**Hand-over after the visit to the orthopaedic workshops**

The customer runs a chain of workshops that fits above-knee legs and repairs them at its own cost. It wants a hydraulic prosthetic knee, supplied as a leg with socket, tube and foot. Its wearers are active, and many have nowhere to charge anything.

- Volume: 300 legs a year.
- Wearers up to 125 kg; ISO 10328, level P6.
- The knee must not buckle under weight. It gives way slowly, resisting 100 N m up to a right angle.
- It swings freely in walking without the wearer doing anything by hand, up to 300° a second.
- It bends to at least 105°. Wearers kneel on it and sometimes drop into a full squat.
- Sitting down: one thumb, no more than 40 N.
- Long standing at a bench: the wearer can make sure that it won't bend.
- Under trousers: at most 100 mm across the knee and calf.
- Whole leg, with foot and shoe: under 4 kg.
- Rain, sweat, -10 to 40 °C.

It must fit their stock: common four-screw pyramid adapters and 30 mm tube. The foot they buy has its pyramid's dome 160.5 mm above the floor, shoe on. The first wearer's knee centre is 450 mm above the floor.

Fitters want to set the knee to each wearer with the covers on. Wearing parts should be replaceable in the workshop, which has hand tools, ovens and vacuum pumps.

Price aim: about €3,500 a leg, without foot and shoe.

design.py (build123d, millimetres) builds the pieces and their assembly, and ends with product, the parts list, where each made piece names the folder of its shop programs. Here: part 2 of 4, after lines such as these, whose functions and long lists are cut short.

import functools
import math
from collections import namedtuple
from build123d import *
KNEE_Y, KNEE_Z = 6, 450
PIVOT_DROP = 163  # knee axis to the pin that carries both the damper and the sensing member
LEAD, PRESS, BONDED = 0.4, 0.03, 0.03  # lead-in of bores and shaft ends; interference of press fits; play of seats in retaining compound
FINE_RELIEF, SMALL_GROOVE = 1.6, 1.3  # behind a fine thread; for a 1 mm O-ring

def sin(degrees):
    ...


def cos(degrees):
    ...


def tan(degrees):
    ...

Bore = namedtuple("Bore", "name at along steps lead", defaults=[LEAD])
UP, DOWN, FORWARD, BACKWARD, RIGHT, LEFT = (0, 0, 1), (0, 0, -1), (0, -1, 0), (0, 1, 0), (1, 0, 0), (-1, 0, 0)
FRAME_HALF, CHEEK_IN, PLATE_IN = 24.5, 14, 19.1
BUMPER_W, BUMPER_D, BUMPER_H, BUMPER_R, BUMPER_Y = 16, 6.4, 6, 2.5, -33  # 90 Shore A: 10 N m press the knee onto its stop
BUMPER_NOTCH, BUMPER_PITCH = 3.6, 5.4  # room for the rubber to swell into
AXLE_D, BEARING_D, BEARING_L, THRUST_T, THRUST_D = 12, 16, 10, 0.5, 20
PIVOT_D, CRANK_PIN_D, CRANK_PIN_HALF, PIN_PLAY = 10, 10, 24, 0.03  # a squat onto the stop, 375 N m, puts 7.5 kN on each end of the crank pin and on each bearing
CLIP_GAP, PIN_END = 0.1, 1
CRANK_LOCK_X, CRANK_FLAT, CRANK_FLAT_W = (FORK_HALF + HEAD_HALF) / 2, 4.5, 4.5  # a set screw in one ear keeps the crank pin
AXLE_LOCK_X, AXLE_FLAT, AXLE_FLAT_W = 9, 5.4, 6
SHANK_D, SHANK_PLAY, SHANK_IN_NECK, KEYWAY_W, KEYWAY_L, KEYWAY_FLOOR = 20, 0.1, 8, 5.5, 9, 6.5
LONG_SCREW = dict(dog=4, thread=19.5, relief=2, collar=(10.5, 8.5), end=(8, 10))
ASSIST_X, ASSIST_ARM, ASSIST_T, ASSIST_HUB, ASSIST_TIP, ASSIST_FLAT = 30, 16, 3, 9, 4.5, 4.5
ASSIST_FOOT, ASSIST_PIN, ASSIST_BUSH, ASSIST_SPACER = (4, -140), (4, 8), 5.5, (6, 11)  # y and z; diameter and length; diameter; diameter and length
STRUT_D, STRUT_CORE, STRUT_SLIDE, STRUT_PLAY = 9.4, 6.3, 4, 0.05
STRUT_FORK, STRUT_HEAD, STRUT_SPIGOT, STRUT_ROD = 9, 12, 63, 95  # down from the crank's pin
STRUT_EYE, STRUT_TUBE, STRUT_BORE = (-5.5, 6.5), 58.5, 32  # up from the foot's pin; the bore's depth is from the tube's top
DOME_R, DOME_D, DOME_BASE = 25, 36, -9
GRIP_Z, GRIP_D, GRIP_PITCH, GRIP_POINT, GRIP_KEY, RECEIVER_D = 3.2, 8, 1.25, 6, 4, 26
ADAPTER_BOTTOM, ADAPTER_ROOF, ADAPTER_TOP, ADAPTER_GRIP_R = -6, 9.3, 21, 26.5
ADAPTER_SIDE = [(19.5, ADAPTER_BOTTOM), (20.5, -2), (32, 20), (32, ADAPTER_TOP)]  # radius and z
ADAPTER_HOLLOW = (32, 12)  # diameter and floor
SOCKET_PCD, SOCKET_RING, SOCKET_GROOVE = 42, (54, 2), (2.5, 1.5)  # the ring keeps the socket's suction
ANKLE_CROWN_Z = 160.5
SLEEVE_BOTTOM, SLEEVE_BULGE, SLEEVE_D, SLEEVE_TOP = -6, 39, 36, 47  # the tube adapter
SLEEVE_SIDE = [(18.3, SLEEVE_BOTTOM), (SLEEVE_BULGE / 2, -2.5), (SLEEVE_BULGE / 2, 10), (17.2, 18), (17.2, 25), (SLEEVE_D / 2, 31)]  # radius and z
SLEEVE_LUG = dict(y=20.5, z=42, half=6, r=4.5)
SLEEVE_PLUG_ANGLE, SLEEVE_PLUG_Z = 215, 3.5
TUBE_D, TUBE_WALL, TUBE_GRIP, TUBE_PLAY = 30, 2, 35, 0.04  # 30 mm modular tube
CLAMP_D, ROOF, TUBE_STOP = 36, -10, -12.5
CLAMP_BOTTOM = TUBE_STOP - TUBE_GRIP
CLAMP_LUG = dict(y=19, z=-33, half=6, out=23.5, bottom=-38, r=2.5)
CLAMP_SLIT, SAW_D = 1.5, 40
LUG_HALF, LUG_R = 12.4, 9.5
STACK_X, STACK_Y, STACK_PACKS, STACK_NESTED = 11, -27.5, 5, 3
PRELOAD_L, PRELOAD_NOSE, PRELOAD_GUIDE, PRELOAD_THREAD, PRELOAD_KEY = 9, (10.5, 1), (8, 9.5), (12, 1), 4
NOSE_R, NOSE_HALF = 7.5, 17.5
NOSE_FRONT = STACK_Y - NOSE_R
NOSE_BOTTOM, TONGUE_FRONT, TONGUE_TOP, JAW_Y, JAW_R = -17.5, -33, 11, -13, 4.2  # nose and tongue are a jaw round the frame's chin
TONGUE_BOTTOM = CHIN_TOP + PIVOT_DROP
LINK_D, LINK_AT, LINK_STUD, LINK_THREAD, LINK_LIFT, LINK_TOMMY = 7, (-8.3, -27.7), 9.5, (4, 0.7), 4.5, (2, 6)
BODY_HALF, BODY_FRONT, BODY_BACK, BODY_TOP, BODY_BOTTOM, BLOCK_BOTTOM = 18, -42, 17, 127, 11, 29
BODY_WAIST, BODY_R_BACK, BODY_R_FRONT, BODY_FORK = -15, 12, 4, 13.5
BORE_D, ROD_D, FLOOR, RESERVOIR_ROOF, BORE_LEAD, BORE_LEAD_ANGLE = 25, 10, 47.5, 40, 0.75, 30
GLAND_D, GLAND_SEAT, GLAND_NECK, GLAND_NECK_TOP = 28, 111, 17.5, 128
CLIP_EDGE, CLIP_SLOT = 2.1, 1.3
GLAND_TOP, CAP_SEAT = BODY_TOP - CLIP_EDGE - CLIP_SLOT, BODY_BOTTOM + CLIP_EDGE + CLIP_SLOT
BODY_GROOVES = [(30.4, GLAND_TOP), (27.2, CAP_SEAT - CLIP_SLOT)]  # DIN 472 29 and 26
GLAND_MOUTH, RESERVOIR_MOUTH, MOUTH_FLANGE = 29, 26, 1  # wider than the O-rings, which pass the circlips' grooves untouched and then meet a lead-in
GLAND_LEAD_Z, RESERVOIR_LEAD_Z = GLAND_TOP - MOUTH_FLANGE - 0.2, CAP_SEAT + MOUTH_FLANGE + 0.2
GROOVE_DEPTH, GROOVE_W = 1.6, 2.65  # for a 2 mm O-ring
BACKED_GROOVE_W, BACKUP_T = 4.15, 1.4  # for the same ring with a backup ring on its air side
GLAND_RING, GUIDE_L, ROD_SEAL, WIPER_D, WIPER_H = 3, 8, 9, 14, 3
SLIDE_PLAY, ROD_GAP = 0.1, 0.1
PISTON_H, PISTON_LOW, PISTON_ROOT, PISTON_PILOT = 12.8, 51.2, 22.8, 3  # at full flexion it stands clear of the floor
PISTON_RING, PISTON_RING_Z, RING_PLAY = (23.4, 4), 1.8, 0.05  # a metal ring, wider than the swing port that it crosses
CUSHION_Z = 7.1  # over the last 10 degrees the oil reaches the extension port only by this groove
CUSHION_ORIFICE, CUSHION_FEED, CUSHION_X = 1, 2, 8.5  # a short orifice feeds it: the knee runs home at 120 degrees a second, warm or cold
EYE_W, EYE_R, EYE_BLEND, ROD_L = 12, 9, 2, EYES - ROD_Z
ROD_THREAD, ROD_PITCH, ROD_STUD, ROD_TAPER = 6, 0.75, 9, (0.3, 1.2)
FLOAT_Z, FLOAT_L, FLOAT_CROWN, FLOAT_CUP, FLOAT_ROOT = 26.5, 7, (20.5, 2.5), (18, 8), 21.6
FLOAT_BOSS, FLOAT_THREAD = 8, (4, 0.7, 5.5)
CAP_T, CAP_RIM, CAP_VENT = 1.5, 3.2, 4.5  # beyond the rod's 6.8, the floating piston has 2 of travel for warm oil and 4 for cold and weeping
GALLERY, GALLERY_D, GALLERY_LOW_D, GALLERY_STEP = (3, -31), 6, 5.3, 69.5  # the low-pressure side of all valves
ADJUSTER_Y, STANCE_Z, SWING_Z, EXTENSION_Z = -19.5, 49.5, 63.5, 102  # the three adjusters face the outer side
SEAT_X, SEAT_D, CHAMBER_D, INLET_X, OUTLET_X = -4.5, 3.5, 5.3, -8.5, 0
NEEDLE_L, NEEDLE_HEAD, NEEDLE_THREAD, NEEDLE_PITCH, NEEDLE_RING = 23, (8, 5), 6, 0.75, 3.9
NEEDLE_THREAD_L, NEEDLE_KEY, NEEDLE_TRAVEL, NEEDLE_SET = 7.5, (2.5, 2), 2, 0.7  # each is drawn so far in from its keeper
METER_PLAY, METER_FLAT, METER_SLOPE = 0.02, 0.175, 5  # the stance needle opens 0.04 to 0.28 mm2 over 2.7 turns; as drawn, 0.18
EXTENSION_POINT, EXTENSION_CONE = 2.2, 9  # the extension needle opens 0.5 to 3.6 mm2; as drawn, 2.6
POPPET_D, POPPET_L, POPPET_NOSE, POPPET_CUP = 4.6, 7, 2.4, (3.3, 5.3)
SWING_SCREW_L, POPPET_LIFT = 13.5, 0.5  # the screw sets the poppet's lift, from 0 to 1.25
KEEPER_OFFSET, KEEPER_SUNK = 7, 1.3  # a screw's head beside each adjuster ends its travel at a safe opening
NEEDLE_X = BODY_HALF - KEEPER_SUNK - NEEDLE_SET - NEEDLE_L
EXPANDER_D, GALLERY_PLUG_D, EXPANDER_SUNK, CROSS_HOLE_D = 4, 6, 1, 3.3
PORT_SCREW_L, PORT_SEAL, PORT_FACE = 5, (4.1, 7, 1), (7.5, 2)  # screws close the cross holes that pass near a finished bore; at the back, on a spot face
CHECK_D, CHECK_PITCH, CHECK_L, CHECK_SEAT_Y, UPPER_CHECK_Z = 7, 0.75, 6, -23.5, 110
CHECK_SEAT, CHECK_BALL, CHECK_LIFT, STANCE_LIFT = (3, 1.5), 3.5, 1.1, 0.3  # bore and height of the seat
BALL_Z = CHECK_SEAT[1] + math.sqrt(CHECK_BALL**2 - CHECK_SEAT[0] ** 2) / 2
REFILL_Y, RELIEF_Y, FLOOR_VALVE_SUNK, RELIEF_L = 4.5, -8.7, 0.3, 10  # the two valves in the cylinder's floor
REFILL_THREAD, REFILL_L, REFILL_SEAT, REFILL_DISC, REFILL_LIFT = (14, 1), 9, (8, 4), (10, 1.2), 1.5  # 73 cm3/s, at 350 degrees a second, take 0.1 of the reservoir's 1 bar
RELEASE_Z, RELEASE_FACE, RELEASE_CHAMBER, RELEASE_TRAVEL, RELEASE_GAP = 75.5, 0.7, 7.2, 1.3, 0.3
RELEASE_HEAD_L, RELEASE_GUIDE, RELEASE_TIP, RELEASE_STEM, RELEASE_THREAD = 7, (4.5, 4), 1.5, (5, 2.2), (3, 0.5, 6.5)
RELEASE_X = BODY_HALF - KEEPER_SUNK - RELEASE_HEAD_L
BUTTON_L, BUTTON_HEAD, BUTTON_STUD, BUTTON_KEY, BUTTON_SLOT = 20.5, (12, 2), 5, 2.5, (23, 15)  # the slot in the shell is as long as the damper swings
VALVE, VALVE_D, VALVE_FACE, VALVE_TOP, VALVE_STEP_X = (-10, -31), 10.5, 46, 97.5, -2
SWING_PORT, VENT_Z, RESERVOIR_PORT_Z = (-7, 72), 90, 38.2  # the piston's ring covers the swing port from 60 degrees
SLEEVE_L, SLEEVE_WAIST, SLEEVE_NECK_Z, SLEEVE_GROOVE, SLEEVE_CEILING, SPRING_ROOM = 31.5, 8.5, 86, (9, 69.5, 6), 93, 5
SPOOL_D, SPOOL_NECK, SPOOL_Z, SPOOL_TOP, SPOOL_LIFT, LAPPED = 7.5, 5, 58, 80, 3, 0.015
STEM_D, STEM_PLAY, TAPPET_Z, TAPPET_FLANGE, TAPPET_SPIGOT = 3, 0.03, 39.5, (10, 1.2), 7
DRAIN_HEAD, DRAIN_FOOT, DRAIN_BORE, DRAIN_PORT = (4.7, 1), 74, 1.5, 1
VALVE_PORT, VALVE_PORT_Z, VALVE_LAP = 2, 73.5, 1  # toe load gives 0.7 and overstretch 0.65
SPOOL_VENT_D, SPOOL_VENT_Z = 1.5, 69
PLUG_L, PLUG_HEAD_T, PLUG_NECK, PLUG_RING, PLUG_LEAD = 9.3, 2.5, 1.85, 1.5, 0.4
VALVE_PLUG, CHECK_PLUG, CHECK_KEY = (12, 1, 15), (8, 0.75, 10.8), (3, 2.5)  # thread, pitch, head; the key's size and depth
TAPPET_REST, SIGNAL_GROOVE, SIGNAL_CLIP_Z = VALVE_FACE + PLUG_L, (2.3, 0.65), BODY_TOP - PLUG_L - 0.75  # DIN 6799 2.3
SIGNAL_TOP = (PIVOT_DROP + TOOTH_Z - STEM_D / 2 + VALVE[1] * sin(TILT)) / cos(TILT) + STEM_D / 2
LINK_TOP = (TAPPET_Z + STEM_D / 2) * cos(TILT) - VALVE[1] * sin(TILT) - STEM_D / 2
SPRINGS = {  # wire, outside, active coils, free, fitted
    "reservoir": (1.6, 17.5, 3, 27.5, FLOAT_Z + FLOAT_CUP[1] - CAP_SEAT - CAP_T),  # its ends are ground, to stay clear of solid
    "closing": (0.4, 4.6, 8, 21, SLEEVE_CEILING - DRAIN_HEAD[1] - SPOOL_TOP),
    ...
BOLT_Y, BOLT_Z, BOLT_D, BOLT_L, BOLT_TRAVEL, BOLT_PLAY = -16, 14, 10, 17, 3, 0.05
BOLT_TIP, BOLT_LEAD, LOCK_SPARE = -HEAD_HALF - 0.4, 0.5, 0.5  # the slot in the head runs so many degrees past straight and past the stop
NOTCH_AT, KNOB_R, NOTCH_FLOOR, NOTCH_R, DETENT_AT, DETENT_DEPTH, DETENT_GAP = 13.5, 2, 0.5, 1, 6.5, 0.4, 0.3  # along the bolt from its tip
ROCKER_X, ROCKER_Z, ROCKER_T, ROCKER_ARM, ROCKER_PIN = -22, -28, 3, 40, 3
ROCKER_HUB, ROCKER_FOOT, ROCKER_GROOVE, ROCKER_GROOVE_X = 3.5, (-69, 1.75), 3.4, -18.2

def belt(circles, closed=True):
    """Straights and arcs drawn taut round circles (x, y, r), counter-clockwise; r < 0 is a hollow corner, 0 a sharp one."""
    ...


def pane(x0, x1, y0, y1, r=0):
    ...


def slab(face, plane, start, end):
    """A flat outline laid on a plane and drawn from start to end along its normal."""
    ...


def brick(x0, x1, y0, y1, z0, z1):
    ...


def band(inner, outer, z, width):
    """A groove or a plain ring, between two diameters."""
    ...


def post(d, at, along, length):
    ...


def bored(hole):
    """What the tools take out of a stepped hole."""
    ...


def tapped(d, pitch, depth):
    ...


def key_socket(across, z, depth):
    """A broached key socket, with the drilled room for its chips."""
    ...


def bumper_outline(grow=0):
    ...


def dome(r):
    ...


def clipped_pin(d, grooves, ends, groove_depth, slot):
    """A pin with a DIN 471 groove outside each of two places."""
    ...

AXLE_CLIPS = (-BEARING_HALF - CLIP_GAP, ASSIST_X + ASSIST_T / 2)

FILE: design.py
AXLE_ENDS = (AXLE_CLIPS[0] - 1.1 - PIN_END, AXLE_CLIPS[1] + 1.1 + PIN_END)
AXLE_FLATS = [(AXLE_LOCK_X - AXLE_FLAT_W / 2, AXLE_LOCK_X + AXLE_FLAT_W / 2, AXLE_FLAT), (ASSIST_X - ASSIST_T / 2, AXLE_ENDS[1] + 1, ASSIST_FLAT)]  # from, to, height


def axle_blank():
    return clipped_pin(AXLE_D, AXLE_CLIPS, AXLE_ENDS, 0.25, 1.1)


def make_knee_axle():
    """Along z; the flats for its lock screw and for the assist crank look toward -x."""
    with BuildPart() as axle:
        add(axle_blank())
        add([brick(-flat, -AXLE_D, -AXLE_D, AXLE_D, start, end) for start, end, flat in AXLE_FLATS], mode=Mode.SUBTRACT)
    return axle.part


def crank_pin_blank():
    with BuildPart(mode=Mode.PRIVATE) as blank:
        Cylinder((CRANK_PIN_D - PIN_PLAY) / 2, 2 * CRANK_PIN_HALF)
        chamfer(blank.edges().filter_by(GeomType.CIRCLE), LEAD)
    return blank.part


def make_crank_pin():
    """Along z, with no groove where its ends bend on the flexion stop; the flat for its lock screw looks toward +x."""
    with BuildPart() as pin:
        add(crank_pin_blank())
        with Locations((CRANK_FLAT, 0, CRANK_LOCK_X)):
            Box(CRANK_PIN_D, CRANK_PIN_D, CRANK_FLAT_W, align=(Align.MIN, Align.CENTER, Align.CENTER), mode=Mode.SUBTRACT)
    return pin.part


def make_lower_pin():
    half = FRAME_HALF + CLIP_GAP
    return clipped_pin(PIVOT_D - PIN_PLAY, (-half, half), (-half - 1.1 - PIN_END, half + 1.1 + PIN_END), 0.2, 1.1)


def make_extension_bumper():
    with BuildPart() as bumper:
        with BuildSketch():
            add(bumper_outline())
            with GridLocations(BUMPER_PITCH, BUMPER_D, 2, 2):
                Circle(BUMPER_NOTCH / 2, mode=Mode.SUBTRACT)
        extrude(amount=BUMPER_H)
    return bumper.part


def make_thrust_washer():
    with BuildPart() as washer:
        with BuildSketch():
            Circle(THRUST_D / 2)
            Circle(AXLE_D / 2 + 0.2, mode=Mode.SUBTRACT)
        extrude(amount=THRUST_T)
    return washer.part


# ---------------------------------------------------------------- extension assist
def assist_crank_outline():
    with BuildSketch(mode=Mode.PRIVATE) as outline:
        add(belt([(0, 0, ASSIST_HUB), (ASSIST_ARM, 0, ASSIST_TIP)]))
        add(Face(Wire.make_circle((AXLE_D + SLIDE_PLAY) / 2)) & pane(-ASSIST_FLAT - SLIDE_PLAY / 2, AXLE_D, -AXLE_D, AXLE_D), mode=Mode.SUBTRACT)
    return outline.face()


ASSIST_CRANK_BORE = Bore("bush", (ASSIST_ARM, 0, ASSIST_T), DOWN, [("ream", ASSIST_BUSH, ASSIST_T + 1), ("drill", ASSIST_BUSH - 0.2, ASSIST_T + 2)], 0.2)


def make_assist_crank():
    with BuildPart() as crank:
        with BuildSketch():
            add(assist_crank_outline())
        extrude(amount=ASSIST_T)
        add(bored(ASSIST_CRANK_BORE), mode=Mode.SUBTRACT)
    return crank.part


def assist_rod_blank():
    r, core, slide = STRUT_D / 2, STRUT_CORE / 2, (STRUT_SLIDE - STRUT_PLAY) / 2
    with BuildPart(mode=Mode.PRIVATE) as blank:
        with BuildSketch(Plane.XZ):
            with BuildLine():
                Polyline((0, r), (0, -STRUT_ROD), (slide - 0.3, -STRUT_ROD), (slide, 0.3 - STRUT_ROD), (slide, -STRUT_SPIGOT), (core - 0.5, -STRUT_SPIGOT),
                         (core, 1.5 - STRUT_SPIGOT), (core, -STRUT_HEAD), (r, -STRUT_HEAD), (r, 0))
                RadiusArc((r, 0), (0, r), -r)
            make_face()
        revolve(axis=Axis.Z)
    return blank.part


STRUT_SLOT = ASSIST_T + 2 * SLIDE_PLAY
ASSIST_ROD_BORE = Bore("pin", (STRUT_D / 2, 0, 0), LEFT, [("ream", ASSIST_PIN[0] + BONDED, STRUT_D + 1), ("drill", ASSIST_PIN[0] - 0.2, STRUT_D + 2)], 0)


def make_assist_rod():
    """The strut's upper half, about the pin in its fork."""
    with BuildPart() as rod:
        add(assist_rod_blank())
        add([brick(-STRUT_SLOT / 2, STRUT_SLOT / 2, -STRUT_D, STRUT_D, -STRUT_FORK, STRUT_D), bored(ASSIST_ROD_BORE)], mode=Mode.SUBTRACT)
    return rod.part


def assist_guide_blank():
    r, core, bore, (bottom, shoulder), floor = STRUT_D / 2, STRUT_CORE / 2, STRUT_SLIDE / 2, STRUT_EYE, STRUT_TUBE - STRUT_BORE
    with BuildPart(mode=Mode.PRIVATE) as blank:
        with BuildSketch(Plane.XZ):
            Polygon((0, bottom), (r - 1, bottom), (r, bottom + 1), (r, shoulder), (core, shoulder), (core, STRUT_TUBE - 1.5), (core - 0.4, STRUT_TUBE),
                    (bore + 0.2, STRUT_TUBE), (bore, STRUT_TUBE - 0.2), (bore, floor), (0, floor), align=None)
        revolve(axis=Axis.Z)
    return blank.part


ASSIST_GUIDE_BORES = [
    Bore("spacer", (STRUT_D / 2, 0, 0), LEFT, [("drill", ASSIST_SPACER[0] + SLIDE_PLAY, STRUT_D + 1)], 0),
    Bore("vent", (0, STRUT_CORE / 2, STRUT_TUBE - STRUT_BORE + 1), FORWARD, [("drill", 1.5, STRUT_CORE / 2)], 0),
]


def make_assist_guide():
    """The strut's lower half, about its pin on the frame."""
    with BuildPart() as guide:
        add(assist_guide_blank())
        add([bored(hole) for hole in ASSIST_GUIDE_BORES], mode=Mode.SUBTRACT)
    return guide.part


# ---------------------------------------------------------------- standing lock
def bolt_notch():
    """From the side; its floor has round corners, since sharp ones can crack in hardening."""
    half = KNOB_R + BOLT_PLAY
    return pane(-BOLT_D, NOTCH_FLOOR, NOTCH_AT - half, NOTCH_AT + half, NOTCH_R)


def lock_bolt_blank():
    r = (BOLT_D - BOLT_PLAY) / 2
    with BuildPart(mode=Mode.PRIVATE) as bolt:
        Cylinder(r, BOLT_L, align=(Align.CENTER, Align.CENTER, Align.MIN))
        chamfer(bolt.edges().filter_by(GeomType.CIRCLE), BOLT_LEAD)
        for z in (DETENT_AT, DETENT_AT + BOLT_TRAVEL):
            with BuildSketch(Plane.XZ):
                with Locations((r - DETENT_DEPTH + 1.25, z)):
                    Circle(1.25)
            revolve(axis=Axis.Z, mode=Mode.SUBTRACT)
    return bolt.part


def make_lock_bolt():
    """Along z from its tip; the notch for the rocker looks toward -y."""
    with BuildPart() as bolt:
        add(lock_bolt_blank())
        add(slab(bolt_notch(), Plane.YZ, -BOLT_D, BOLT_D), mode=Mode.SUBTRACT)
    return bolt.part


def rocker_outline():
    """About its pin, x across the knee and y up."""
    knob, foot = BOLT_TIP - NOTCH_AT - ROCKER_X, -FRAME_HALF - ROCKER_FOOT[1] - ROCKER_X
    return belt([(0, 0, ROCKER_HUB), (knob + 4.7, ROCKER_ARM - 3.5, -3), (knob, ROCKER_ARM, KNOB_R), (knob - 4.5, ROCKER_ARM - 3.5, -3),
                 (foot, ROCKER_FOOT[0] - ROCKER_Z, ROCKER_FOOT[1]), (foot + 11.5, -28, -10)])


ROCKER_BORE = Bore("pin", (0, 0, ROCKER_T), DOWN, [("ream", ROCKER_PIN + 0.03, ROCKER_T + 1), ("drill", ROCKER_PIN - 0.1, ROCKER_T + 2)], 0)


def make_lock_rocker():
    with BuildPart() as rocker:
        with BuildSketch():
            add(rocker_outline())
        extrude(amount=ROCKER_T)
        add(bored(ROCKER_BORE), mode=Mode.SUBTRACT)
    return rocker.part


# ---------------------------------------------------------------- sensing member
def clamp_outline(lug, d, y=0):
    """A tube clamp from above, with the lug for its screw at the back."""
    half, r = lug["half"], lug.get("corner", 2)
    blend = math.sqrt((d / 2 + 4.5) ** 2 - (half + 4.5) ** 2) + 0.3
    out = lug.get("out", lug["y"] + lug["r"])
    return belt([(0, y, d / 2), (half + 4.5, y + blend, -4.5), (half - r, y + out - r, r), (r - half, y + out - r, r), (-half - 4.5, y + blend, -4.5)])


def member_outlines():
    """The sensing member from below, as (outline, lowest z): the tube's sleeve, then with the clamp lug, then with the nose."""
    y = -KNEE_Y
    sleeve = Face(Wire.make_circle(CLAMP_D / 2, Plane((0, y, 0))))
    lugged = clamp_outline(CLAMP_LUG, CLAMP_D, y)
    nose = belt([(STACK_X, STACK_Y, NOSE_R), (NOSE_HALF, y, 0), (-NOSE_HALF, y, 0), (-STACK_X, STACK_Y, NOSE_R)])
    return [(sleeve, CLAMP_BOTTOM), (lugged, CLAMP_LUG["bottom"]), (lugged.fuse(nose).faces()[0], NOSE_BOTTOM)]


def member_lug():
    """The eye and the tongue. Under heel load the tongue lies on the frame's chin; under toe load the nose meets it from below."""
    jaw = JAW_Y - JAW_R
    return belt([(0, 0, LUG_R), (-10, TONGUE_TOP - 8, 8), (TONGUE_FRONT + 2, TONGUE_TOP - 2, 2), (TONGUE_FRONT + 1, TONGUE_BOTTOM + 1, 1),
                 (jaw, TONGUE_BOTTOM - JAW_R, -JAW_R), (jaw, ROOF + JAW_R, -JAW_R), (NOSE_FRONT - 1, ROOF, 0), (NOSE_FRONT - 1, ROOF - 1, 0), (LUG_R, ROOF - 1, 0)])


CLAMP_SAW = (-KNEE_Y + CLAMP_LUG["out"] + 6, CLAMP_LUG["z"] - 3)  # where the slitting saw ends
MEMBER_BORES = [
    Bore("tube", (0, -KNEE_Y, CLAMP_BOTTOM), UP, [("bore", TUBE_D + TUBE_PLAY, TUBE_GRIP)], 0.6),
    *[Bore("preload screw", (side * STACK_X, STACK_Y, NOSE_BOTTOM), UP, tapped(*PRELOAD_THREAD, ROOF - NOSE_BOTTOM + 2), 0) for side in (-1, 1)],
    Bore("valve link", (*LINK_AT, TONGUE_TOP), DOWN, tapped(*LINK_THREAD, TONGUE_TOP - TONGUE_BOTTOM + 1.5), 0.2),
    Bore("bushes", (LUG_HALF, 0, 0), LEFT, [("ream", PIVOT_D + 2, 2 * LUG_HALF + 1)], 1),  # the chamfers clear the bend under a wrapped bush's flange
    Bore("far lead-in", (-LUG_HALF, 0, 0), RIGHT, [("open", PIVOT_D + 2, LUG_HALF)], 1),
    Bore("clamp screw", (CLAMP_D / 2, CLAMP_LUG["y"] - KNEE_Y, CLAMP_LUG["z"]), LEFT,
         [("flat", 9, CLAMP_D / 2 - CLAMP_LUG["half"] + 0.5), ("flat", 5.5, CLAMP_D / 2), ("tap", 5, CLAMP_D / 2 + 9.5, 0.8), ("drill", 4.2, CLAMP_D / 2 + 11)], 0),
]


def saw_cut(y, z, to):
    """The slit that a saw leaves whose centre runs from z to `to`."""
    return slab(belt([(y, min(z, to), SAW_D / 2), (y, max(z, to), SAW_D / 2)]), Plane.YZ, -CLAMP_SLIT / 2, CLAMP_SLIT / 2)


def make_sensing_member():
    with BuildPart() as member:
        for outline, bottom in member_outlines():
            add(slab(outline, Plane.XY, bottom, ROOF))
        add(slab(member_lug(), Plane.YZ, -LUG_HALF, LUG_HALF) & slab(member_outlines()[-1][0], Plane.XY, ROOF - 2, TONGUE_TOP + 1))
        add(saw_cut(*CLAMP_SAW, CLAMP_BOTTOM - SAW_D), mode=Mode.SUBTRACT)
        for hole in MEMBER_BORES:
            add(bored(hole), mode=Mode.SUBTRACT)
    return member.part


def make_preload_screw():
    """Its shoulder carries a spring stack at z = 0, and its spigot guides the discs; it is turned from below."""
    t, nose, step, guide, top = PRELOAD_THREAD[0] / 2, PRELOAD_NOSE[0] / 2, -PRELOAD_NOSE[1], PRELOAD_GUIDE[0] / 2, PRELOAD_GUIDE[1]
    with BuildPart() as screw:
        with BuildSketch(Plane.XZ):
            Polygon((0, -PRELOAD_L), (t - 0.7, -PRELOAD_L), (t, 0.7 - PRELOAD_L), (t, step - t + nose), (nose, step), (nose, -0.2), (nose - 0.2, 0),
                    (guide, 0), (guide, top - LEAD), (guide - LEAD, top), (0, top), align=None)
        revolve(axis=Axis.Z)
        add(key_socket(PRELOAD_KEY, -PRELOAD_L, PRELOAD_KEY), mode=Mode.SUBTRACT)
    return screw.part


LINK_BORE = Bore("tommy bar", (0, -LINK_D / 2, LINK_TOMMY[1]), BACKWARD, [("drill", LINK_TOMMY[0], LINK_D + 0.5)], 0)


def link_blank():
    top, r, t = LINK_TOP - TONGUE_TOP - LINK_LIFT, LINK_D / 2, LINK_THREAD[0] / 2
    with BuildPart(mode=Mode.PRIVATE) as blank:
        with BuildSketch(Plane.XZ):
            Polygon((0, -LINK_STUD), (t - 0.5, -LINK_STUD), (t, 0.5 - LINK_STUD), (t, 0), (r, 0), (r, top - 0.2), (r - 0.2, top), (0, top), align=None)
        revolve(axis=Axis.Z)
        add(band(2 * t - 1, 2 * t + 1, -FINE_RELIEF, FINE_RELIEF), mode=Mode.SUBTRACT)
    return blank.part


def make_valve_link():
    """From its shoulder at z = 0. It is turned through the frame's open front until neither signal alone opens the valve, and locked by the nut on the tongue."""
    with BuildPart() as link:
        add(link_blank())
        add(bored(LINK_BORE), mode=Mode.SUBTRACT)
    return link.part


# ---------------------------------------------------------------- damper
def body_outline():
    return belt([(0, 0, LUG_R), (BODY_BACK - 6, BODY_BOTTOM + 2, 6), (BODY_BACK, BODY_TOP, 0), (BODY_FRONT, BODY_TOP, 0), (BODY_FRONT + 1, BLOCK_BOTTOM + 1, 1),
                 (BODY_WAIST - 6.5, BLOCK_BOTTOM - 6.5, -6.5), (BODY_WAIST + 6, BODY_BOTTOM + 2, 6)])


def valve_step():
    """The corner that is cut out of the block under the swing valve."""
    return belt([(BODY_FRONT - 8, BLOCK_BOTTOM - 8, 0), (BODY_WAIST - 6.5, BLOCK_BOTTOM - 8, 0), (BODY_WAIST - 6.5, BLOCK_BOTTOM, 0),
                 (BODY_WAIST - 3.5 - 4.5, VALVE_FACE - 4.5, 4.5), (BODY_FRONT - 8, VALVE_FACE, 0)])


def adjuster_port(*seat):
    """Seal bore, whose floor ends the travel inward; fine thread; a chamber that drains to the gallery; and the seat."""
    return [("ream", NEEDLE_HEAD[0], KEEPER_SUNK + NEEDLE_TRAVEL + NEEDLE_HEAD[1]), ("tap", NEEDLE_THREAD, 17, NEEDLE_PITCH), ("flat", CHAMBER_D, BODY_HALF - SEAT_X), *seat]


def plug_port(thread, pitch, _):
    return [("flat", thread + 1, PLUG_NECK), ("tap", thread, PLUG_L + 1.5 * pitch, pitch), ("flat", round(thread - pitch - 0.01, 1), PLUG_L + 3)]


def cross_hole(depth):
    """Its mouth has the step that a ball expander seats on."""
    return [("flat", EXPANDER_D, EXPANDER_D + EXPANDER_SUNK), ("drill", CROSS_HOLE_D, depth)]


def screwed_hole(depth, sunk=0):
    """A cross hole that a screw closes, on a seal: nothing is driven in beside the cylinder or the valve's bore."""
    return [("flat", PORT_FACE[0], sunk)] * bool(sunk) + [("tap", 4, sunk + PORT_SCREW_L + 0.2, 0.7), ("drill", CROSS_HOLE_D, depth)]


ADJUSTER_PORT = adjuster_port(("ream", SEAT_D, BODY_HALF - INLET_X + 1.5), ("drill", SEAT_D - 0.2, BODY_HALF - INLET_X + 2.5))
CHECK_PORT = [*plug_port(*CHECK_PLUG), ("tap", CHECK_D, CHECK_SEAT_Y - BODY_FRONT + 1.2, CHECK_PITCH), ("flat", 6.2, CHECK_SEAT_Y - BODY_FRONT + 2.4)]
RELEASE_PORT = [("ream", NEEDLE_HEAD[0], BODY_HALF - RELEASE_X + RELEASE_TRAVEL), ("flat", RELEASE_CHAMBER, BODY_HALF - RELEASE_FACE),
                ("tap", CHECK_D, BODY_HALF - RELEASE_FACE + CHECK_L + 1.2, CHECK_PITCH), ("flat", 6.2, BODY_HALF - INLET_X)]  # its end opens into the swing port
KEEPERS = [(BODY_HALF, ADJUSTER_Y, z) for z in (STANCE_Z + KEEPER_OFFSET, RELEASE_Z + KEEPER_OFFSET, EXTENSION_Z - KEEPER_OFFSET)]  # the lowest serves the swing screw too
CROSS_HOLES = [
    *[Bore("outlet", (x, BODY_FRONT, z), BACKWARD, cross_hole(ADJUSTER_Y - BODY_FRONT), 0.2) for x, z in ((OUTLET_X, SWING_Z), (GALLERY[0], RELEASE_Z), (OUTLET_X, EXTENSION_Z))],
    Bore("reservoir port", (GALLERY[0], BODY_FRONT, RESERVOIR_PORT_Z), BACKWARD, cross_hole(31), 0.2),
    Bore("valve vent", (BODY_HALF, VALVE[1], VENT_Z), LEFT, cross_hole(BODY_HALF - VALVE[0] - 1), 0.2),
]
SCREWED_HOLES = [
    Bore("swing port", (SWING_PORT[0], BODY_FRONT, SWING_PORT[1]), BACKWARD, screwed_hole(33.5), 0),
    Bore("swing inlet", (INLET_X, BODY_FRONT, SWING_Z), BACKWARD, screwed_hole(ADJUSTER_Y - BODY_FRONT), 0),
    *[Bore("needle's inlet", (INLET_X, BODY_BACK, z), FORWARD, screwed_hole(BODY_BACK - ADJUSTER_Y, PORT_FACE[1]), 0) for z in (STANCE_Z, EXTENSION_Z)],
]
FLOOR_T = FLOOR - RESERVOIR_ROOF

BODY_BORES = [
    Bore("cylinder", (0, 0, BODY_TOP), DOWN, [("bore", GLAND_MOUTH, BODY_TOP - GLAND_LEAD_Z), ("bore", GLAND_D, BODY_TOP - GLAND_SEAT), ("bore", BORE_D, BODY_TOP - FLOOR)]),
    Bore("gallery", (*GALLERY, BODY_TOP), DOWN, [*plug_port(*CHECK_PLUG), ("drill", GALLERY_D, BODY_TOP - GALLERY_STEP)], PLUG_LEAD),
    Bore("lower gallery", (*GALLERY, BLOCK_BOTTOM), UP, [("flat", GALLERY_PLUG_D, GALLERY_PLUG_D + EXPANDER_SUNK), ("drill", GALLERY_LOW_D, GALLERY_STEP - BLOCK_BOTTOM)], 0.2),
    Bore("signal rod", (*VALVE, BODY_TOP), DOWN, [*plug_port(*VALVE_PLUG), ("drill", 4, BODY_TOP - VALVE_TOP + 1)], PLUG_LEAD),
    Bore("reservoir", (0, 0, BODY_BOTTOM), UP, [("bore", RESERVOIR_MOUTH, RESERVOIR_LEAD_Z - BODY_BOTTOM), ("bore", BORE_D, RESERVOIR_ROOF - BODY_BOTTOM)], 0.3),
    *[Bore("valve in the floor", (0, y, RESERVOIR_ROOF), UP, [("tap", d, FLOOR_T + 2 * pitch, pitch), ("flat", round(d - pitch, 1), FLOOR_T + 0.5)], 0)
      for y, (d, pitch) in ((REFILL_Y, REFILL_THREAD), (RELIEF_Y, (CHECK_D, CHECK_PITCH)))],
    Bore("swing valve", (*VALVE, VALVE_FACE), UP, [*plug_port(*VALVE_PLUG), ("ream", VALVE_D, VALVE_TOP - VALVE_FACE)], PLUG_LEAD),
    *[Bore("adjuster", (BODY_HALF, ADJUSTER_Y, z), LEFT, ADJUSTER_PORT, KEEPER_SUNK + LEAD) for z in (STANCE_Z, SWING_Z, EXTENSION_Z)],  # the lead-in ends below the keeper's seat
    Bore("sitting release", (BODY_HALF, ADJUSTER_Y, RELEASE_Z), LEFT, RELEASE_PORT, KEEPER_SUNK + LEAD),
    Bore("stance check valve", (GALLERY[0], BODY_FRONT, STANCE_Z), BACKWARD, CHECK_PORT, PLUG_LEAD),
    Bore("upper check valve", (GALLERY[0], BODY_FRONT, UPPER_CHECK_Z), BACKWARD, [*CHECK_PORT, ("drill", 4, 31.5)], PLUG_LEAD),
    *CROSS_HOLES, *SCREWED_HOLES,
    *[Bore("keeper screw", at, LEFT, [("flat", 8, KEEPER_SUNK), *tapped(4, 0.7, 8.5)], 0) for at in KEEPERS],
    Bore("bushes", (BODY_HALF, 0, 0), LEFT, [("ream", PIVOT_D + 2, 2 * BODY_HALF + 1)], 0.5),  # the chamfers clear the root of a flange
    Bore("far lead-in", (-BODY_HALF, 0, 0), RIGHT, [("open", PIVOT_D + 2, 1)], 0.5),
]
# Cones that lead the piston's ring and the O-rings in: the bore, how much wider a side its mouth is, the mouth's z, and the way in
BODY_LEADS = [(BORE_D, BORE_LEAD, GLAND_SEAT, -1), (GLAND_D, (GLAND_MOUTH - GLAND_D) / 2, GLAND_LEAD_Z, -1), (BORE_D, (RESERVOIR_MOUTH - BORE_D) / 2, RESERVOIR_LEAD_Z, 1)]


def make_damper_body():
    with BuildPart() as body:
        with BuildSketch(Plane.YZ):
            add(body_outline())
        extrude(amount=BODY_HALF, both=True)
        with BuildSketch(Plane.XY.offset(-LUG_R - 1)) as section:
            add(pane(-BODY_HALF, BODY_HALF, BODY_FRONT, BODY_BACK))
            fillet(section.vertices().group_by(Axis.Y)[-1], BODY_R_BACK)
            fillet(section.vertices().group_by(Axis.Y)[0], BODY_R_FRONT)
        extrude(amount=BODY_TOP + LUG_R + 2, mode=Mode.INTERSECT)
        add(brick(-BODY_FORK, BODY_FORK, -20, 20, -20, BODY_BOTTOM), mode=Mode.SUBTRACT)
        add(slab(valve_step(), Plane.YZ, -BODY_HALF - 1, VALVE_STEP_X), mode=Mode.SUBTRACT)
        for hole in BODY_BORES:
            add(bored(hole), mode=Mode.SUBTRACT)
        add([band(20, d, z, CLIP_SLOT) for d, z in BODY_GROOVES], mode=Mode.SUBTRACT)
        for d, lead, z, way in BODY_LEADS:
            with BuildSketch(Plane.XZ):
                Polygon((d / 2 - lead, z + way * 2 * lead / tan(BORE_LEAD_ANGLE)), (d / 2 + lead, z), (d / 2 - lead, z), align=None)
            revolve(axis=Axis.Z, mode=Mode.SUBTRACT)
    return body.part


def eye_neck(d):
    """Where a rod of this diameter begins to blend into its eye."""
    return ROD_L - math.sqrt((EYE_R + EYE_BLEND) ** 2 - (d / 2 + EYE_BLEND) ** 2)


EYE_NECK = eye_neck(ROD_D - PIN_PLAY)
EYE_BORES = [Bore("bush", (EYE_W / 2, 0, ROD_L), LEFT, [("ream", CRANK_PIN_D + 2, EYE_W / 2 + EYE_R + 0.5)]), Bore("far lead-in", (-EYE_W / 2, 0, ROD_L), RIGHT, [("open", CRANK_PIN_D + 2, 1)])]


def piston_rod_blank(d=ROD_D - PIN_PLAY):
    """The taper at its lower end leads it through the gland's seals."""
    r, t, neck, share = d / 2, ROD_THREAD / 2, eye_neck(d), EYE_R / (EYE_R + EYE_BLEND)
    on_ball = ((r + EYE_BLEND) * share, ROD_L - (ROD_L - neck) * share)
    with BuildPart(mode=Mode.PRIVATE) as blank:
        with BuildSketch(Plane.XZ):
            with BuildLine():
                Polyline((0, ROD_L + EYE_R), (0, -ROD_STUD), (t - 0.6, -ROD_STUD), (t, 0.6 - ROD_STUD), (t, 0), (r - ROD_TAPER[0], 0), (r, ROD_TAPER[1]), (r, neck))
                RadiusArc((r, neck), on_ball, EYE_BLEND)
                RadiusArc(on_ball, (EYE_R, ROD_L), -EYE_R)
                RadiusArc((EYE_R, ROD_L), (0, ROD_L + EYE_R), -EYE_R)
            make_face()
        revolve(axis=Axis.Z)
        add(band(ROD_THREAD - 1.1, ROD_THREAD + 0.5, -FINE_RELIEF, FINE_RELIEF), mode=Mode.SUBTRACT)
    return blank.part


def make_piston_rod():
    """In one piece with its eye; from the piston's shoulder at z = 0."""
    with BuildPart() as rod:
        add(piston_rod_blank())
        add([brick(side * EYE_W / 2, side * EYE_W, -EYE_W, EYE_W, EYE_NECK, ROD_L + EYE_W) for side in (-1, 1)], mode=Mode.SUBTRACT)
        for hole in EYE_BORES:
            add(bored(hole), mode=Mode.SUBTRACT)
    return rod.part


PISTON_BORE = Bore("rod", (0, 0, PISTON_H - PISTON_PILOT), DOWN, [("tap", ROD_THREAD, PISTON_H - PISTON_PILOT, ROD_PITCH)])
PISTON_HOLES = [
    *[Bore("pin spanner", (0, side * 7, 0), UP, [("drill", 2.5, 3)], 0) for side in (-1, 1)],
    Bore("cushion's feed", (CUSHION_X, 0, PISTON_H), DOWN, [("drill", CUSHION_FEED, PISTON_H - CUSHION_Z)], 0),
    Bore("cushion's orifice", (BORE_D / 2, 0, CUSHION_Z + GROOVE_W / 2), LEFT, [("drill", CUSHION_ORIFICE, BORE_D / 2 - CUSHION_X)], 0),
]


def piston_blank():
    r, t, pilot, seat = (BORE_D - SLIDE_PLAY) / 2, ROD_THREAD / 2, ROD_D / 2, PISTON_H - PISTON_PILOT
    with BuildPart(mode=Mode.PRIVATE) as blank:
        with BuildSketch(Plane.XZ):
            Polygon((t, 0), (r - LEAD, 0), (r, LEAD), (r, PISTON_H - LEAD), (r - LEAD, PISTON_H), (pilot + LEAD, PISTON_H), (pilot, PISTON_H - LEAD), (pilot, seat), (t, seat), align=None)
        revolve(axis=Axis.Z)
        add([band(PISTON_ROOT, BORE_D, PISTON_RING_Z, PISTON_RING[1] + RING_PLAY), band(PISTON_ROOT, BORE_D, CUSHION_Z, GROOVE_W)], mode=Mode.SUBTRACT)
    return blank.part


def make_piston():
    with BuildPart() as piston:
        add(piston_blank())
        add([bored(hole) for hole in PISTON_HOLES], mode=Mode.SUBTRACT)
    return piston.part


def make_gland():
    r, bore, flange, top = (GLAND_D - SLIDE_PLAY) / 2, ROD_D / 2 + ROD_GAP, GLAND_TOP - GLAND_SEAT, GLAND_NECK_TOP - GLAND_SEAT
    rim, under = (GLAND_MOUTH - SLIDE_PLAY) / 2, flange - MOUTH_FLANGE
    with BuildPart() as gland:
        with BuildSketch(Plane.XZ):
            Polygon((6 + LEAD, 0), (r - 0.2, 0), (r, 0.6), (r, under), (rim, under), (rim, flange), (GLAND_NECK / 2, flange), (GLAND_NECK / 2, top - 0.3), (GLAND_NECK / 2 - 0.3, top),
                    (WIPER_D / 2, top), (WIPER_D / 2, top - WIPER_H), (bore, top - WIPER_H), (bore, GUIDE_L), (6, GUIDE_L), (6, LEAD), align=None)
        revolve(axis=Axis.Z)
        add(band(GLAND_D - 2 * GROOVE_DEPTH, GLAND_D, GLAND_RING, BACKED_GROOVE_W), mode=Mode.SUBTRACT)
        add(band(ROD_D, ROD_D + 2 * GROOVE_DEPTH, ROD_SEAL, BACKED_GROOVE_W), mode=Mode.SUBTRACT)
    return gland.part


FLOAT_BORE = Bore("filling gauge", (0, 0, 0), UP, tapped(*FLOAT_THREAD), 0.2)


def floating_piston_blank():
    r, top = (BORE_D - SLIDE_PLAY) / 2, FLOAT_L + FLOAT_CROWN[1]
    with BuildPart(mode=Mode.PRIVATE) as blank:
        with BuildSketch(Plane.XZ):
            Polygon((0, 0), (r - LEAD, 0), (r, LEAD), (r, FLOAT_L - LEAD), (r - LEAD, FLOAT_L), (FLOAT_CROWN[0] / 2, FLOAT_L), (FLOAT_CROWN[0] / 2, top), (0, top), align=None)
        revolve(axis=Axis.Z)
        add(band(FLOAT_ROOT, BORE_D, (FLOAT_L - GROOVE_W) / 2, GROOVE_W), mode=Mode.SUBTRACT)
    return blank.part


def make_floating_piston():
    """A gauge screw, put through the cap's vent into its boss, holds it back against the spring while the damper is filled and closed."""
    with BuildPart() as piston:
        add(floating_piston_blank())
        add([band(FLOAT_BOSS, FLOAT_CUP[0], 0, FLOAT_CUP[1]), bored(FLOAT_BORE)], mode=Mode.SUBTRACT)
    return piston.part


def make_reservoir_cap():
    """Seats the reservoir spring, stops the floating piston with its rim, and vents the room between them."""
    r, flange, cup = BORE_D / 2 - SLIDE_PLAY, RESERVOIR_MOUTH / 2 - SLIDE_PLAY, FLOAT_CUP[0] / 2
    with BuildPart() as cap:
        with BuildSketch(Plane.XZ):
            Polygon((CAP_VENT / 2, 0), (flange, 0), (flange, MOUTH_FLANGE), (r, MOUTH_FLANGE), (r, CAP_RIM - LEAD), (r - LEAD, CAP_RIM), (cup + LEAD, CAP_RIM), (cup, CAP_RIM - LEAD),
                    (cup, CAP_T), (CAP_VENT / 2, CAP_T), align=None)
        revolve(axis=Axis.Z)
    return cap.part


def adjuster(length, *point):
    """A fine screw, sealed by its O-ring; a nylon patch on the thread takes up the play and keeps the setting. From its point at z = 0."""
    head, r, t = length - NEEDLE_HEAD[1], (NEEDLE_HEAD[0] - SLIDE_PLAY) / 2, NEEDLE_THREAD / 2
    with BuildPart() as screw:
        with BuildSketch(Plane.XZ):
            Polygon((0, 0), *point, (t, head), (r - 0.3, head), (r, head + 0.3), (r, length - 0.3), (r - 0.3, length), (0, length), align=None)
        revolve(axis=Axis.Z)
        add(band(NEEDLE_THREAD - 1.1, NEEDLE_THREAD + 1, head - FINE_RELIEF, FINE_RELIEF), mode=Mode.SUBTRACT)
        add(band(NEEDLE_HEAD[0] - 1.6, NEEDLE_HEAD[0], length - NEEDLE_RING, SMALL_GROOVE), mode=Mode.SUBTRACT)
        add(key_socket(NEEDLE_KEY[0], length, -NEEDLE_KEY[1]), mode=Mode.SUBTRACT)
    return screw.part


NEEDLE_START = NEEDLE_L - NEEDLE_HEAD[1] - NEEDLE_THREAD_L
METER_ENDS = [(METER_FLAT + (SEAT_X - NEEDLE_X - z) * tan(METER_SLOPE) - (SEAT_D - METER_PLAY) / 2, z) for z in (-1, 6)]  # y and z


def needle_blank():
    pin, t = (SEAT_D - METER_PLAY) / 2, NEEDLE_THREAD / 2
    return adjuster(NEEDLE_L, (pin - 0.2, 0), (pin, 0.2), (pin, NEEDLE_START - 1), (t, NEEDLE_START - 1 + t - pin))


def make_needle():
    """The stance needle: a pin that fills its seat, and meters by a slowly deepening flat."""
    with BuildPart() as needle:
        add(needle_blank())
        with BuildSketch(Plane.YZ):
            Polygon(*METER_ENDS, *[(-SEAT_D, z) for _, z in reversed(METER_ENDS)], align=None)
        extrude(amount=SEAT_D, both=True, mode=Mode.SUBTRACT)
    return needle.part


def make_extension_needle():
    point, neck, t = EXTENSION_POINT / 2, SEAT_D / 2 + 0.15, NEEDLE_THREAD / 2
    return adjuster(NEEDLE_L, (point, 0), (neck, (neck - point) / tan(EXTENSION_CONE)), (neck, NEEDLE_START - 1), (t, NEEDLE_START - 1 + t - neck))


def make_swing_screw():
    return adjuster(SWING_SCREW_L, (NEEDLE_THREAD / 2 - 0.5, 0), (NEEDLE_THREAD / 2, 0.5))


def make_swing_poppet():
    """It is tight up to 2.5 bar, and 1.5 lift the spool: so the first oil of any swing, however slow, latches the valve. From its nose at z = 0."""
    r, nose, cup, floor = POPPET_D / 2, POPPET_NOSE / 2, POPPET_CUP[0] / 2, POPPET_L - POPPET_CUP[1]
    with BuildPart() as poppet:
        with BuildSketch(Plane.XZ):
            Polygon((0, 0), (nose, 0), (r, r - nose), (r, POPPET_L), (cup, POPPET_L), (cup, floor), (0, floor), align=None)
        revolve(axis=Axis.Z)
    return poppet.part


RELEASE_NOSE = RELEASE_X - RELEASE_FACE + BALL_Z - CHECK_BALL / 2 - RELEASE_GAP
RELEASE_END = RELEASE_HEAD_L + RELEASE_STEM[1]
RELEASE_BORE = Bore("button", (0, 0, RELEASE_END), DOWN, tapped(*RELEASE_THREAD), 0)


def release_plunger_blank():
    r, guide, tip, stem = (NEEDLE_HEAD[0] - SLIDE_PLAY) / 2, RELEASE_GUIDE[0] / 2, RELEASE_TIP / 2, RELEASE_STEM[0] / 2
    with BuildPart(mode=Mode.PRIVATE) as blank:
        with BuildSketch(Plane.XZ):
            Polygon((0, -RELEASE_NOSE), (tip, -RELEASE_NOSE), (tip, tip - guide - RELEASE_GUIDE[1]), (guide, -RELEASE_GUIDE[1]), (guide, 0), (r - 0.1, 0), (r, 0.1),
                    (r, RELEASE_HEAD_L), (stem, RELEASE_HEAD_L), (stem, RELEASE_END), (0, RELEASE_END), align=None)
        revolve(axis=Axis.Z)
        add(band(NEEDLE_HEAD[0] - 1.7, NEEDLE_HEAD[0], RELEASE_HEAD_L - NEEDLE_RING, SMALL_GROOVE), mode=Mode.SUBTRACT)
    return blank.part


def make_release_plunger():
    """From its spring's seat at z = 0. A thumb opens the unloaded valve with 35 N; with the wearer's weight on the knee, the oil holds the ball down with 90 more."""
    with BuildPart() as plunger:
        add(release_plunger_blank())
        add(bored(RELEASE_BORE), mode=Mode.SUBTRACT)
    return plunger.part


def make_release_button():
    """From its shoulder at z = 0. It reaches out through the frame's window, and ends under the shell's skin, where no knock presses it."""
    t, stem, head, neck = RELEASE_THREAD[0] / 2, RELEASE_STEM[0] / 2, BUTTON_HEAD[0] / 2, BUTTON_L - BUTTON_HEAD[1]
    with BuildPart() as button:
        with BuildSketch(Plane.XZ):
            Polygon((0, -BUTTON_STUD), (t - 0.3, -BUTTON_STUD), (t, 0.3 - BUTTON_STUD), (t, 0), (stem, 0), (stem, neck), (head, neck), (head, BUTTON_L - LEAD),
                    (head - LEAD, BUTTON_L), (0, BUTTON_L), align=None)
        revolve(axis=Axis.Z)
        add(band(2 * t - 0.7, 2 * t + 1, -SMALL_GROOVE, SMALL_GROOVE), mode=Mode.SUBTRACT)
        add(key_socket(BUTTON_KEY, BUTTON_L, -BUTTON_KEY), mode=Mode.SUBTRACT)
    return button.part


SLEEVE_Z = VALVE_TOP - SLEEVE_L
VALVE_SLEEVE_BORES = [
    *[Bore("inlet", (-x * VALVE_D / 2, -y * VALVE_D / 2, VALVE_PORT_Z - SLEEVE_Z), (x, y, 0), [("drill", VALVE_PORT, VALVE_D + 0.5)], 0) for x, y, _ in (RIGHT, BACKWARD)],
    Bore("vent", (0, -VALVE_D / 2, VENT_Z - SLEEVE_Z), BACKWARD, [("drill", VALVE_PORT, VALVE_D + 0.5)], 0),
]


def valve_sleeve_blank():
    r, waist, room = (VALVE_D - LAPPED) / 2, SLEEVE_WAIST / 2, SPRING_ROOM / 2
    neck, stop, ceiling = (z - SLEEVE_Z for z in (SLEEVE_NECK_Z, SPOOL_TOP + SPOOL_LIFT, SLEEVE_CEILING))
    with BuildPart(mode=Mode.PRIVATE) as blank:
        with BuildSketch(Plane.XZ):
            Polygon((SPOOL_D / 2, 0), (r - 0.2, 0), (r, 0.2), (r, neck - 1), (waist, neck), (waist, SLEEVE_L - LEAD), (waist - LEAD, SLEEVE_L),
                    (0, SLEEVE_L), (0, ceiling), (room, ceiling), (room, stop), (SPOOL_D / 2, stop), align=None)
        revolve(axis=Axis.Z)
        add(band(SLEEVE_GROOVE[0], VALVE_D, SLEEVE_GROOVE[1] - SLEEVE_Z, SLEEVE_GROOVE[2]), mode=Mode.SUBTRACT)
    return blank.part


def make_valve_sleeve():
    """The outer body of the swing valve, which the signal rod pushes down when the knee is overstretched."""
    with BuildPart() as sleeve:
        add(valve_sleeve_blank())
        for hole in VALVE_SLEEVE_BORES:
            add(bored(hole), mode=Mode.SUBTRACT)
    return sleeve.part


SPOOL_EDGE, SPOOL_L = VALVE_PORT_Z - VALVE_PORT / 2 - VALVE_LAP - SPOOL_Z, SPOOL_TOP - SPOOL_Z
SPOOL_VENT = Bore("vent", (0, -SPOOL_NECK / 2, SPOOL_VENT_Z - SPOOL_Z), BACKWARD, [("drill", SPOOL_VENT_D, SPOOL_NECK + 0.5)], 0)
SPOOL_BORE = SPOOL_TOP - SPOOL_VENT_Z + SPOOL_VENT_D


def make_valve_spool():
    """The inner body, from its foot at z = 0. It only stands on the tappet: no seal drags on it, and nothing but the sleeve guides it."""
    neck, land, bore = SPOOL_NECK / 2, (SPOOL_D - LAPPED) / 2, STEM_D / 2
    with BuildPart() as spool:
        with BuildSketch(Plane.XZ):
            Polygon((0, 0), (neck - 1, 0), (neck, 1), (neck, SPOOL_EDGE), (land, SPOOL_EDGE), (land, SPOOL_L - 0.3), (land - 0.3, SPOOL_L),
                    (bore, SPOOL_L), (bore, SPOOL_L - SPOOL_BORE), (0, SPOOL_L - SPOOL_BORE), align=None)
        revolve(axis=Axis.Z)
        add(bored(SPOOL_VENT), mode=Mode.SUBTRACT)
    return spool.part


DRAIN_L = SLEEVE_CEILING - DRAIN_FOOT
DRAIN_PORT_Z = SPOOL_TOP + VALVE_LAP - DRAIN_PORT / 2 - DRAIN_FOOT
DRAIN_BORES = [Bore("drain", (0, 0, 0), UP, [("drill", DRAIN_BORE, DRAIN_PORT_Z + DRAIN_PORT)], 0),
               Bore("port", (0, -STEM_D / 2, DRAIN_PORT_Z), BACKWARD, [("drill", DRAIN_PORT, STEM_D + 0.5)], 0)]


def drain_pin_blank():
    r, head, under = (STEM_D - LAPPED) / 2, DRAIN_HEAD[0] / 2, DRAIN_L - DRAIN_HEAD[1]
    with BuildPart(mode=Mode.PRIVATE) as blank:
        with BuildSketch(Plane.XZ):
            Polygon((0, 0), (r - 0.2, 0), (r, 0.2), (r, under), (head, under), (head, DRAIN_L), (0, DRAIN_L), align=None)
        revolve(axis=Axis.Z)
    return blank.part


def make_drain_pin():
    """From its foot, which never leaves the spool's bore; its head floats under the sleeve's ceiling, so it follows the spool sideways.
    While the valve is shut it drains all that leaks, so that stance pressure can't lift the spool. As the valve opens, the spool
    covers its port; the oil that the poppet holds back then keeps the spool up until the knee stops bending."""
    with BuildPart() as pin:
        add(drain_pin_blank())
        for hole in DRAIN_BORES:
            add(bored(hole), mode=Mode.SUBTRACT)
    return pin.part


ROUND_END = (STEM_D - STEM_PLAY) / 2


def make_tappet():
    """It brings the link's lift in through the lower plug, and the signal spring drives it out again. From its tip at z = 0."""
    r, flange, spigot, rest, top = ROUND_END, TAPPET_FLANGE[0] / 2, TAPPET_SPIGOT / 2, TAPPET_REST - TAPPET_Z, SPOOL_Z - TAPPET_Z
    seat = rest + TAPPET_FLANGE[1]
    with BuildPart() as tappet:
        with BuildSketch(Plane.XZ):
            with BuildLine():
                RadiusArc((0, 0), (r, r), -r)
                Polyline((r, r), (r, rest), (flange, rest), (flange, seat), (spigot, seat), (spigot, top - LEAD), (spigot - LEAD, top), (0, top), (0, 0))
            make_face()
        revolve(axis=Axis.Z)
    return tappet.part


SIGNAL_L = SIGNAL_TOP - VALVE_TOP


def make_signal_rod():
    """Only the upper plug guides it: its foot butts on the sleeve, and a clip under the plug keeps it in."""
    r = ROUND_END
    with BuildPart() as rod:
        with BuildSketch(Plane.XZ):
            with BuildLine():
                Polyline((0, SIGNAL_L), (0, 0), (r - LEAD, 0), (r, LEAD), (r, SIGNAL_L - r))
                RadiusArc((r, SIGNAL_L - r), (0, SIGNAL_L), -r)
            make_face()
        revolve(axis=Axis.Z)
        add(band(SIGNAL_GROOVE[0], STEM_D, SIGNAL_CLIP_Z - VALVE_TOP, SIGNAL_GROOVE[1]), mode=Mode.SUBTRACT)
    return rod.part


def plug(thread, _, head):
    """A port plug with an O-ring under its head, which bears at z = 0."""
    t, h = thread / 2, head / 2
    with BuildPart(mode=Mode.PRIVATE) as blank:
        with BuildSketch(Plane.XZ):
            Polygon((0, -PLUG_L), (t - 0.7, -PLUG_L), (t, 0.7 - PLUG_L), (t, 0), (h, 0), (h, PLUG_HEAD_T - LEAD), (h - LEAD, PLUG_HEAD_T), (0, PLUG_HEAD_T), align=None)
        revolve(axis=Axis.Z)
        add(band(thread - 1.4, thread + 0.5, -PLUG_NECK, PLUG_NECK), mode=Mode.SUBTRACT)
    return blank.part


STEM_RING = 0.2
VALVE_PLUG_BORES = [Bore("pin spanner", (0, side * 5, PLUG_HEAD_T), DOWN, [("drill", 2, 1.4)], 0) for side in (-1, 1)]


def make_valve_plug():
    with BuildPart() as part:
        add(plug(*VALVE_PLUG))
        add(post(STEM_D, (0, 0, -PLUG_L), UP, PLUG_L + PLUG_HEAD_T), mode=Mode.SUBTRACT)
        add(band(STEM_D, STEM_D + 1.7, STEM_RING - SMALL_GROOVE, SMALL_GROOVE), mode=Mode.SUBTRACT)
        add([bored(hole) for hole in VALVE_PLUG_BORES], mode=Mode.SUBTRACT)
    return part.part


def make_check_plug():
    with BuildPart() as part:
        add(plug(*CHECK_PLUG))
        add(key_socket(CHECK_KEY[0], PLUG_HEAD_T, -CHECK_KEY[1]), mode=Mode.SUBTRACT)
    return part.part


def coil(name):
    wire, outside, _, _, fitted = SPRINGS[name]
    with BuildPart() as spring:
        add(band(outside - 2 * wire, outside, 0, fitted))
    return spring.part


def make_reservoir_spring():
    return coil("reservoir")


def make_closing_spring():
    return coil("closing")


def make_signal_spring():
    return coil("signal")


def make_poppet_spring():
    return coil("poppet")


def make_release_spring():
    return coil("release")


def make_assist_spring():
    return coil("assist")


# ---------------------------------------------------------------- adapters, tube and socket
def grip_bores(radius):
    return [Bore("set screw", (radius * cos(a), radius * sin(a), GRIP_Z), (-cos(a), -sin(a), 0), [("tap", GRIP_D, radius - 8.5, GRIP_PITCH), ("drill", 6.8, radius - 7)], 0) for a in range(0, 360, 90)]


def seat_radius(bottom):
    return math.sqrt(DOME_R**2 - (DOME_R + bottom) ** 2)


SOCKET_SCREWS = [(SOCKET_PCD / 2 * cos(a), SOCKET_PCD / 2 * sin(a)) for a in range(45, 360, 90)]
ADAPTER_BORES = [*grip_bores(ADAPTER_GRIP_R), *[Bore("socket screw", (x, y, ADAPTER_TOP), DOWN, [("tap", 5, 11.5, 0.8), ("drill", 4.2, 13)], 0.2) for x, y in SOCKET_SCREWS]]


def socket_adapter_blank():
    seat, bore, hollow, floor = seat_radius(ADAPTER_BOTTOM), RECEIVER_D / 2, ADAPTER_HOLLOW[0] / 2, ADAPTER_HOLLOW[1]
    with BuildPart(mode=Mode.PRIVATE) as blank:
        with BuildSketch(Plane.XZ):
            with BuildLine():
                Polyline((seat, ADAPTER_BOTTOM), *ADAPTER_SIDE, (hollow + LEAD, ADAPTER_TOP), (hollow, ADAPTER_TOP - LEAD), (hollow, floor), (0, floor),
                         (0, ADAPTER_ROOF), (bore, ADAPTER_ROOF), (bore, dome(bore)))
                RadiusArc((bore, dome(bore)), (seat, ADAPTER_BOTTOM), DOME_R)
            make_face()
        revolve(axis=Axis.Z)
    return blank.part


def make_socket_adapter():
    """The socket's foot and the pyramid's receiver; its roof is closed, and so are its tapped holes."""
    middle, (width, depth) = sum(SOCKET_RING), SOCKET_GROOVE
    with BuildPart() as adapter:
        add(socket_adapter_blank())
        add(band(middle - width, middle + width, ADAPTER_TOP - depth, depth), mode=Mode.SUBTRACT)
        for hole in ADAPTER_BORES:
            add(bored(hole), mode=Mode.SUBTRACT)
    return adapter.part


LONG_SCREW_L = LONG_SCREW["thread"] + LONG_SCREW["collar"][1] + LONG_SCREW["end"][1]


def make_long_set_screw():
    """From its dog point, which fills the keyway in the pyramid's shank."""
    dog, r, collar, end = (KEYWAY_W - 0.05) / 2, GRIP_D / 2, LONG_SCREW["collar"][0] / 2, LONG_SCREW["end"][0] / 2
    start, step = LONG_SCREW["thread"], LONG_SCREW["thread"] + LONG_SCREW["collar"][1]
    with BuildPart() as screw:
        with BuildSketch(Plane.XZ):
            Polygon((0, 0), (dog - 0.3, 0), (dog, 0.3), (dog, LONG_SCREW["dog"]), (r, LONG_SCREW["dog"] + r - dog), (r, start), (collar - 0.8, start), (collar, start + 0.8),
                    (collar, step - 0.8), (collar - 0.8, step), (end, step), (end, LONG_SCREW_L - 0.8), (end - 0.8, LONG_SCREW_L), (0, LONG_SCREW_L), align=None)
        revolve(axis=Axis.Z)
        add(band(6.3, GRIP_D + 0.5, start - LONG_SCREW["relief"], LONG_SCREW["relief"]), mode=Mode.SUBTRACT)
        add(key_socket(GRIP_KEY, LONG_SCREW_L, -GRIP_KEY), mode=Mode.SUBTRACT)
    return screw.part


SLEEVE_LUG_BOTTOM = SLEEVE_TOP - 10
SLEEVE_SAW = (SLEEVE_LUG["y"] + SLEEVE_LUG["r"] + 5, SLEEVE_LUG["z"] - 4)
SLEEVE_BORES = [
    *grip_bores(SLEEVE_BULGE / 2),  # 6.5 of thread, a nut's height; at 7 degrees of tilt the shorter screws keep 3.8
    Bore("drain screw", (SLEEVE_BULGE / 2 * cos(SLEEVE_PLUG_ANGLE), SLEEVE_BULGE / 2 * sin(SLEEVE_PLUG_ANGLE), SLEEVE_PLUG_Z), (-cos(SLEEVE_PLUG_ANGLE), -sin(SLEEVE_PLUG_ANGLE), 0),
         [("tap", 3, 8.5, 0.5), ("drill", 2.5, 9)], 1.86),
    Bore("clamp screw", (-SLEEVE_D / 2, SLEEVE_LUG["y"], SLEEVE_LUG["z"]), RIGHT,
         [("flat", 9, SLEEVE_D / 2 - SLEEVE_LUG["half"] + 0.5), ("flat", 5.5, SLEEVE_D / 2), ("tap", 5, SLEEVE_D / 2 + 10, 0.8), ("drill", 4.2, SLEEVE_D / 2 + 11.5)], 0),
]


def tube_adapter_blank():
    r, bore, flange = SLEEVE_D / 2, (TUBE_D + TUBE_PLAY) / 2, SLEEVE_LUG["y"] + SLEEVE_LUG["r"] + 1
    seat, stop = seat_radius(SLEEVE_BOTTOM), SLEEVE_TOP - TUBE_GRIP
    with BuildPart(mode=Mode.PRIVATE) as blank:
        with BuildSketch(Plane.XZ):
            with BuildLine():
                Polyline((seat, SLEEVE_BOTTOM), *SLEEVE_SIDE, (r, SLEEVE_LUG_BOTTOM), (flange, SLEEVE_LUG_BOTTOM),
                         (flange, SLEEVE_TOP), (bore + 0.6, SLEEVE_TOP), (bore, SLEEVE_TOP - 0.6), (bore, stop), (RECEIVER_D / 2, stop), (RECEIVER_D / 2, dome(RECEIVER_D / 2)))
                RadiusArc((RECEIVER_D / 2, dome(RECEIVER_D / 2)), (seat, SLEEVE_BOTTOM), DOME_R)
            make_face()
        revolve(axis=Axis.Z)
    return blank.part


def make_tube_adapter():
    with BuildPart() as adapter:
        add(tube_adapter_blank())
        add(brick(-30, 30, -30, 30, SLEEVE_LUG_BOTTOM - 1, SLEEVE_TOP + 1) - slab(clamp_outline(SLEEVE_LUG, SLEEVE_D), Plane.XY, 0, 60), mode=Mode.SUBTRACT)
        add(saw_cut(*SLEEVE_SAW, SLEEVE_TOP + SAW_D), mode=Mode.SUBTRACT)
        for hole in SLEEVE_BORES:
            add(bored(hole), mode=Mode.SUBTRACT)
    return adapter.part


TUBE_BOTTOM = ANKLE_CROWN_Z + SLEEVE_TOP - TUBE_GRIP
TUBE_L = KNEE_Z - PIVOT_DROP + TUBE_STOP - TUBE_BOTTOM


def make_tube():
    with BuildPart() as tube:
        with BuildSketch():
            Circle(TUBE_D / 2)
            Circle(TUBE_D / 2 - TUBE_WALL, mode=Mode.SUBTRACT)
        extrude(amount=TUBE_L)
    return tube.part
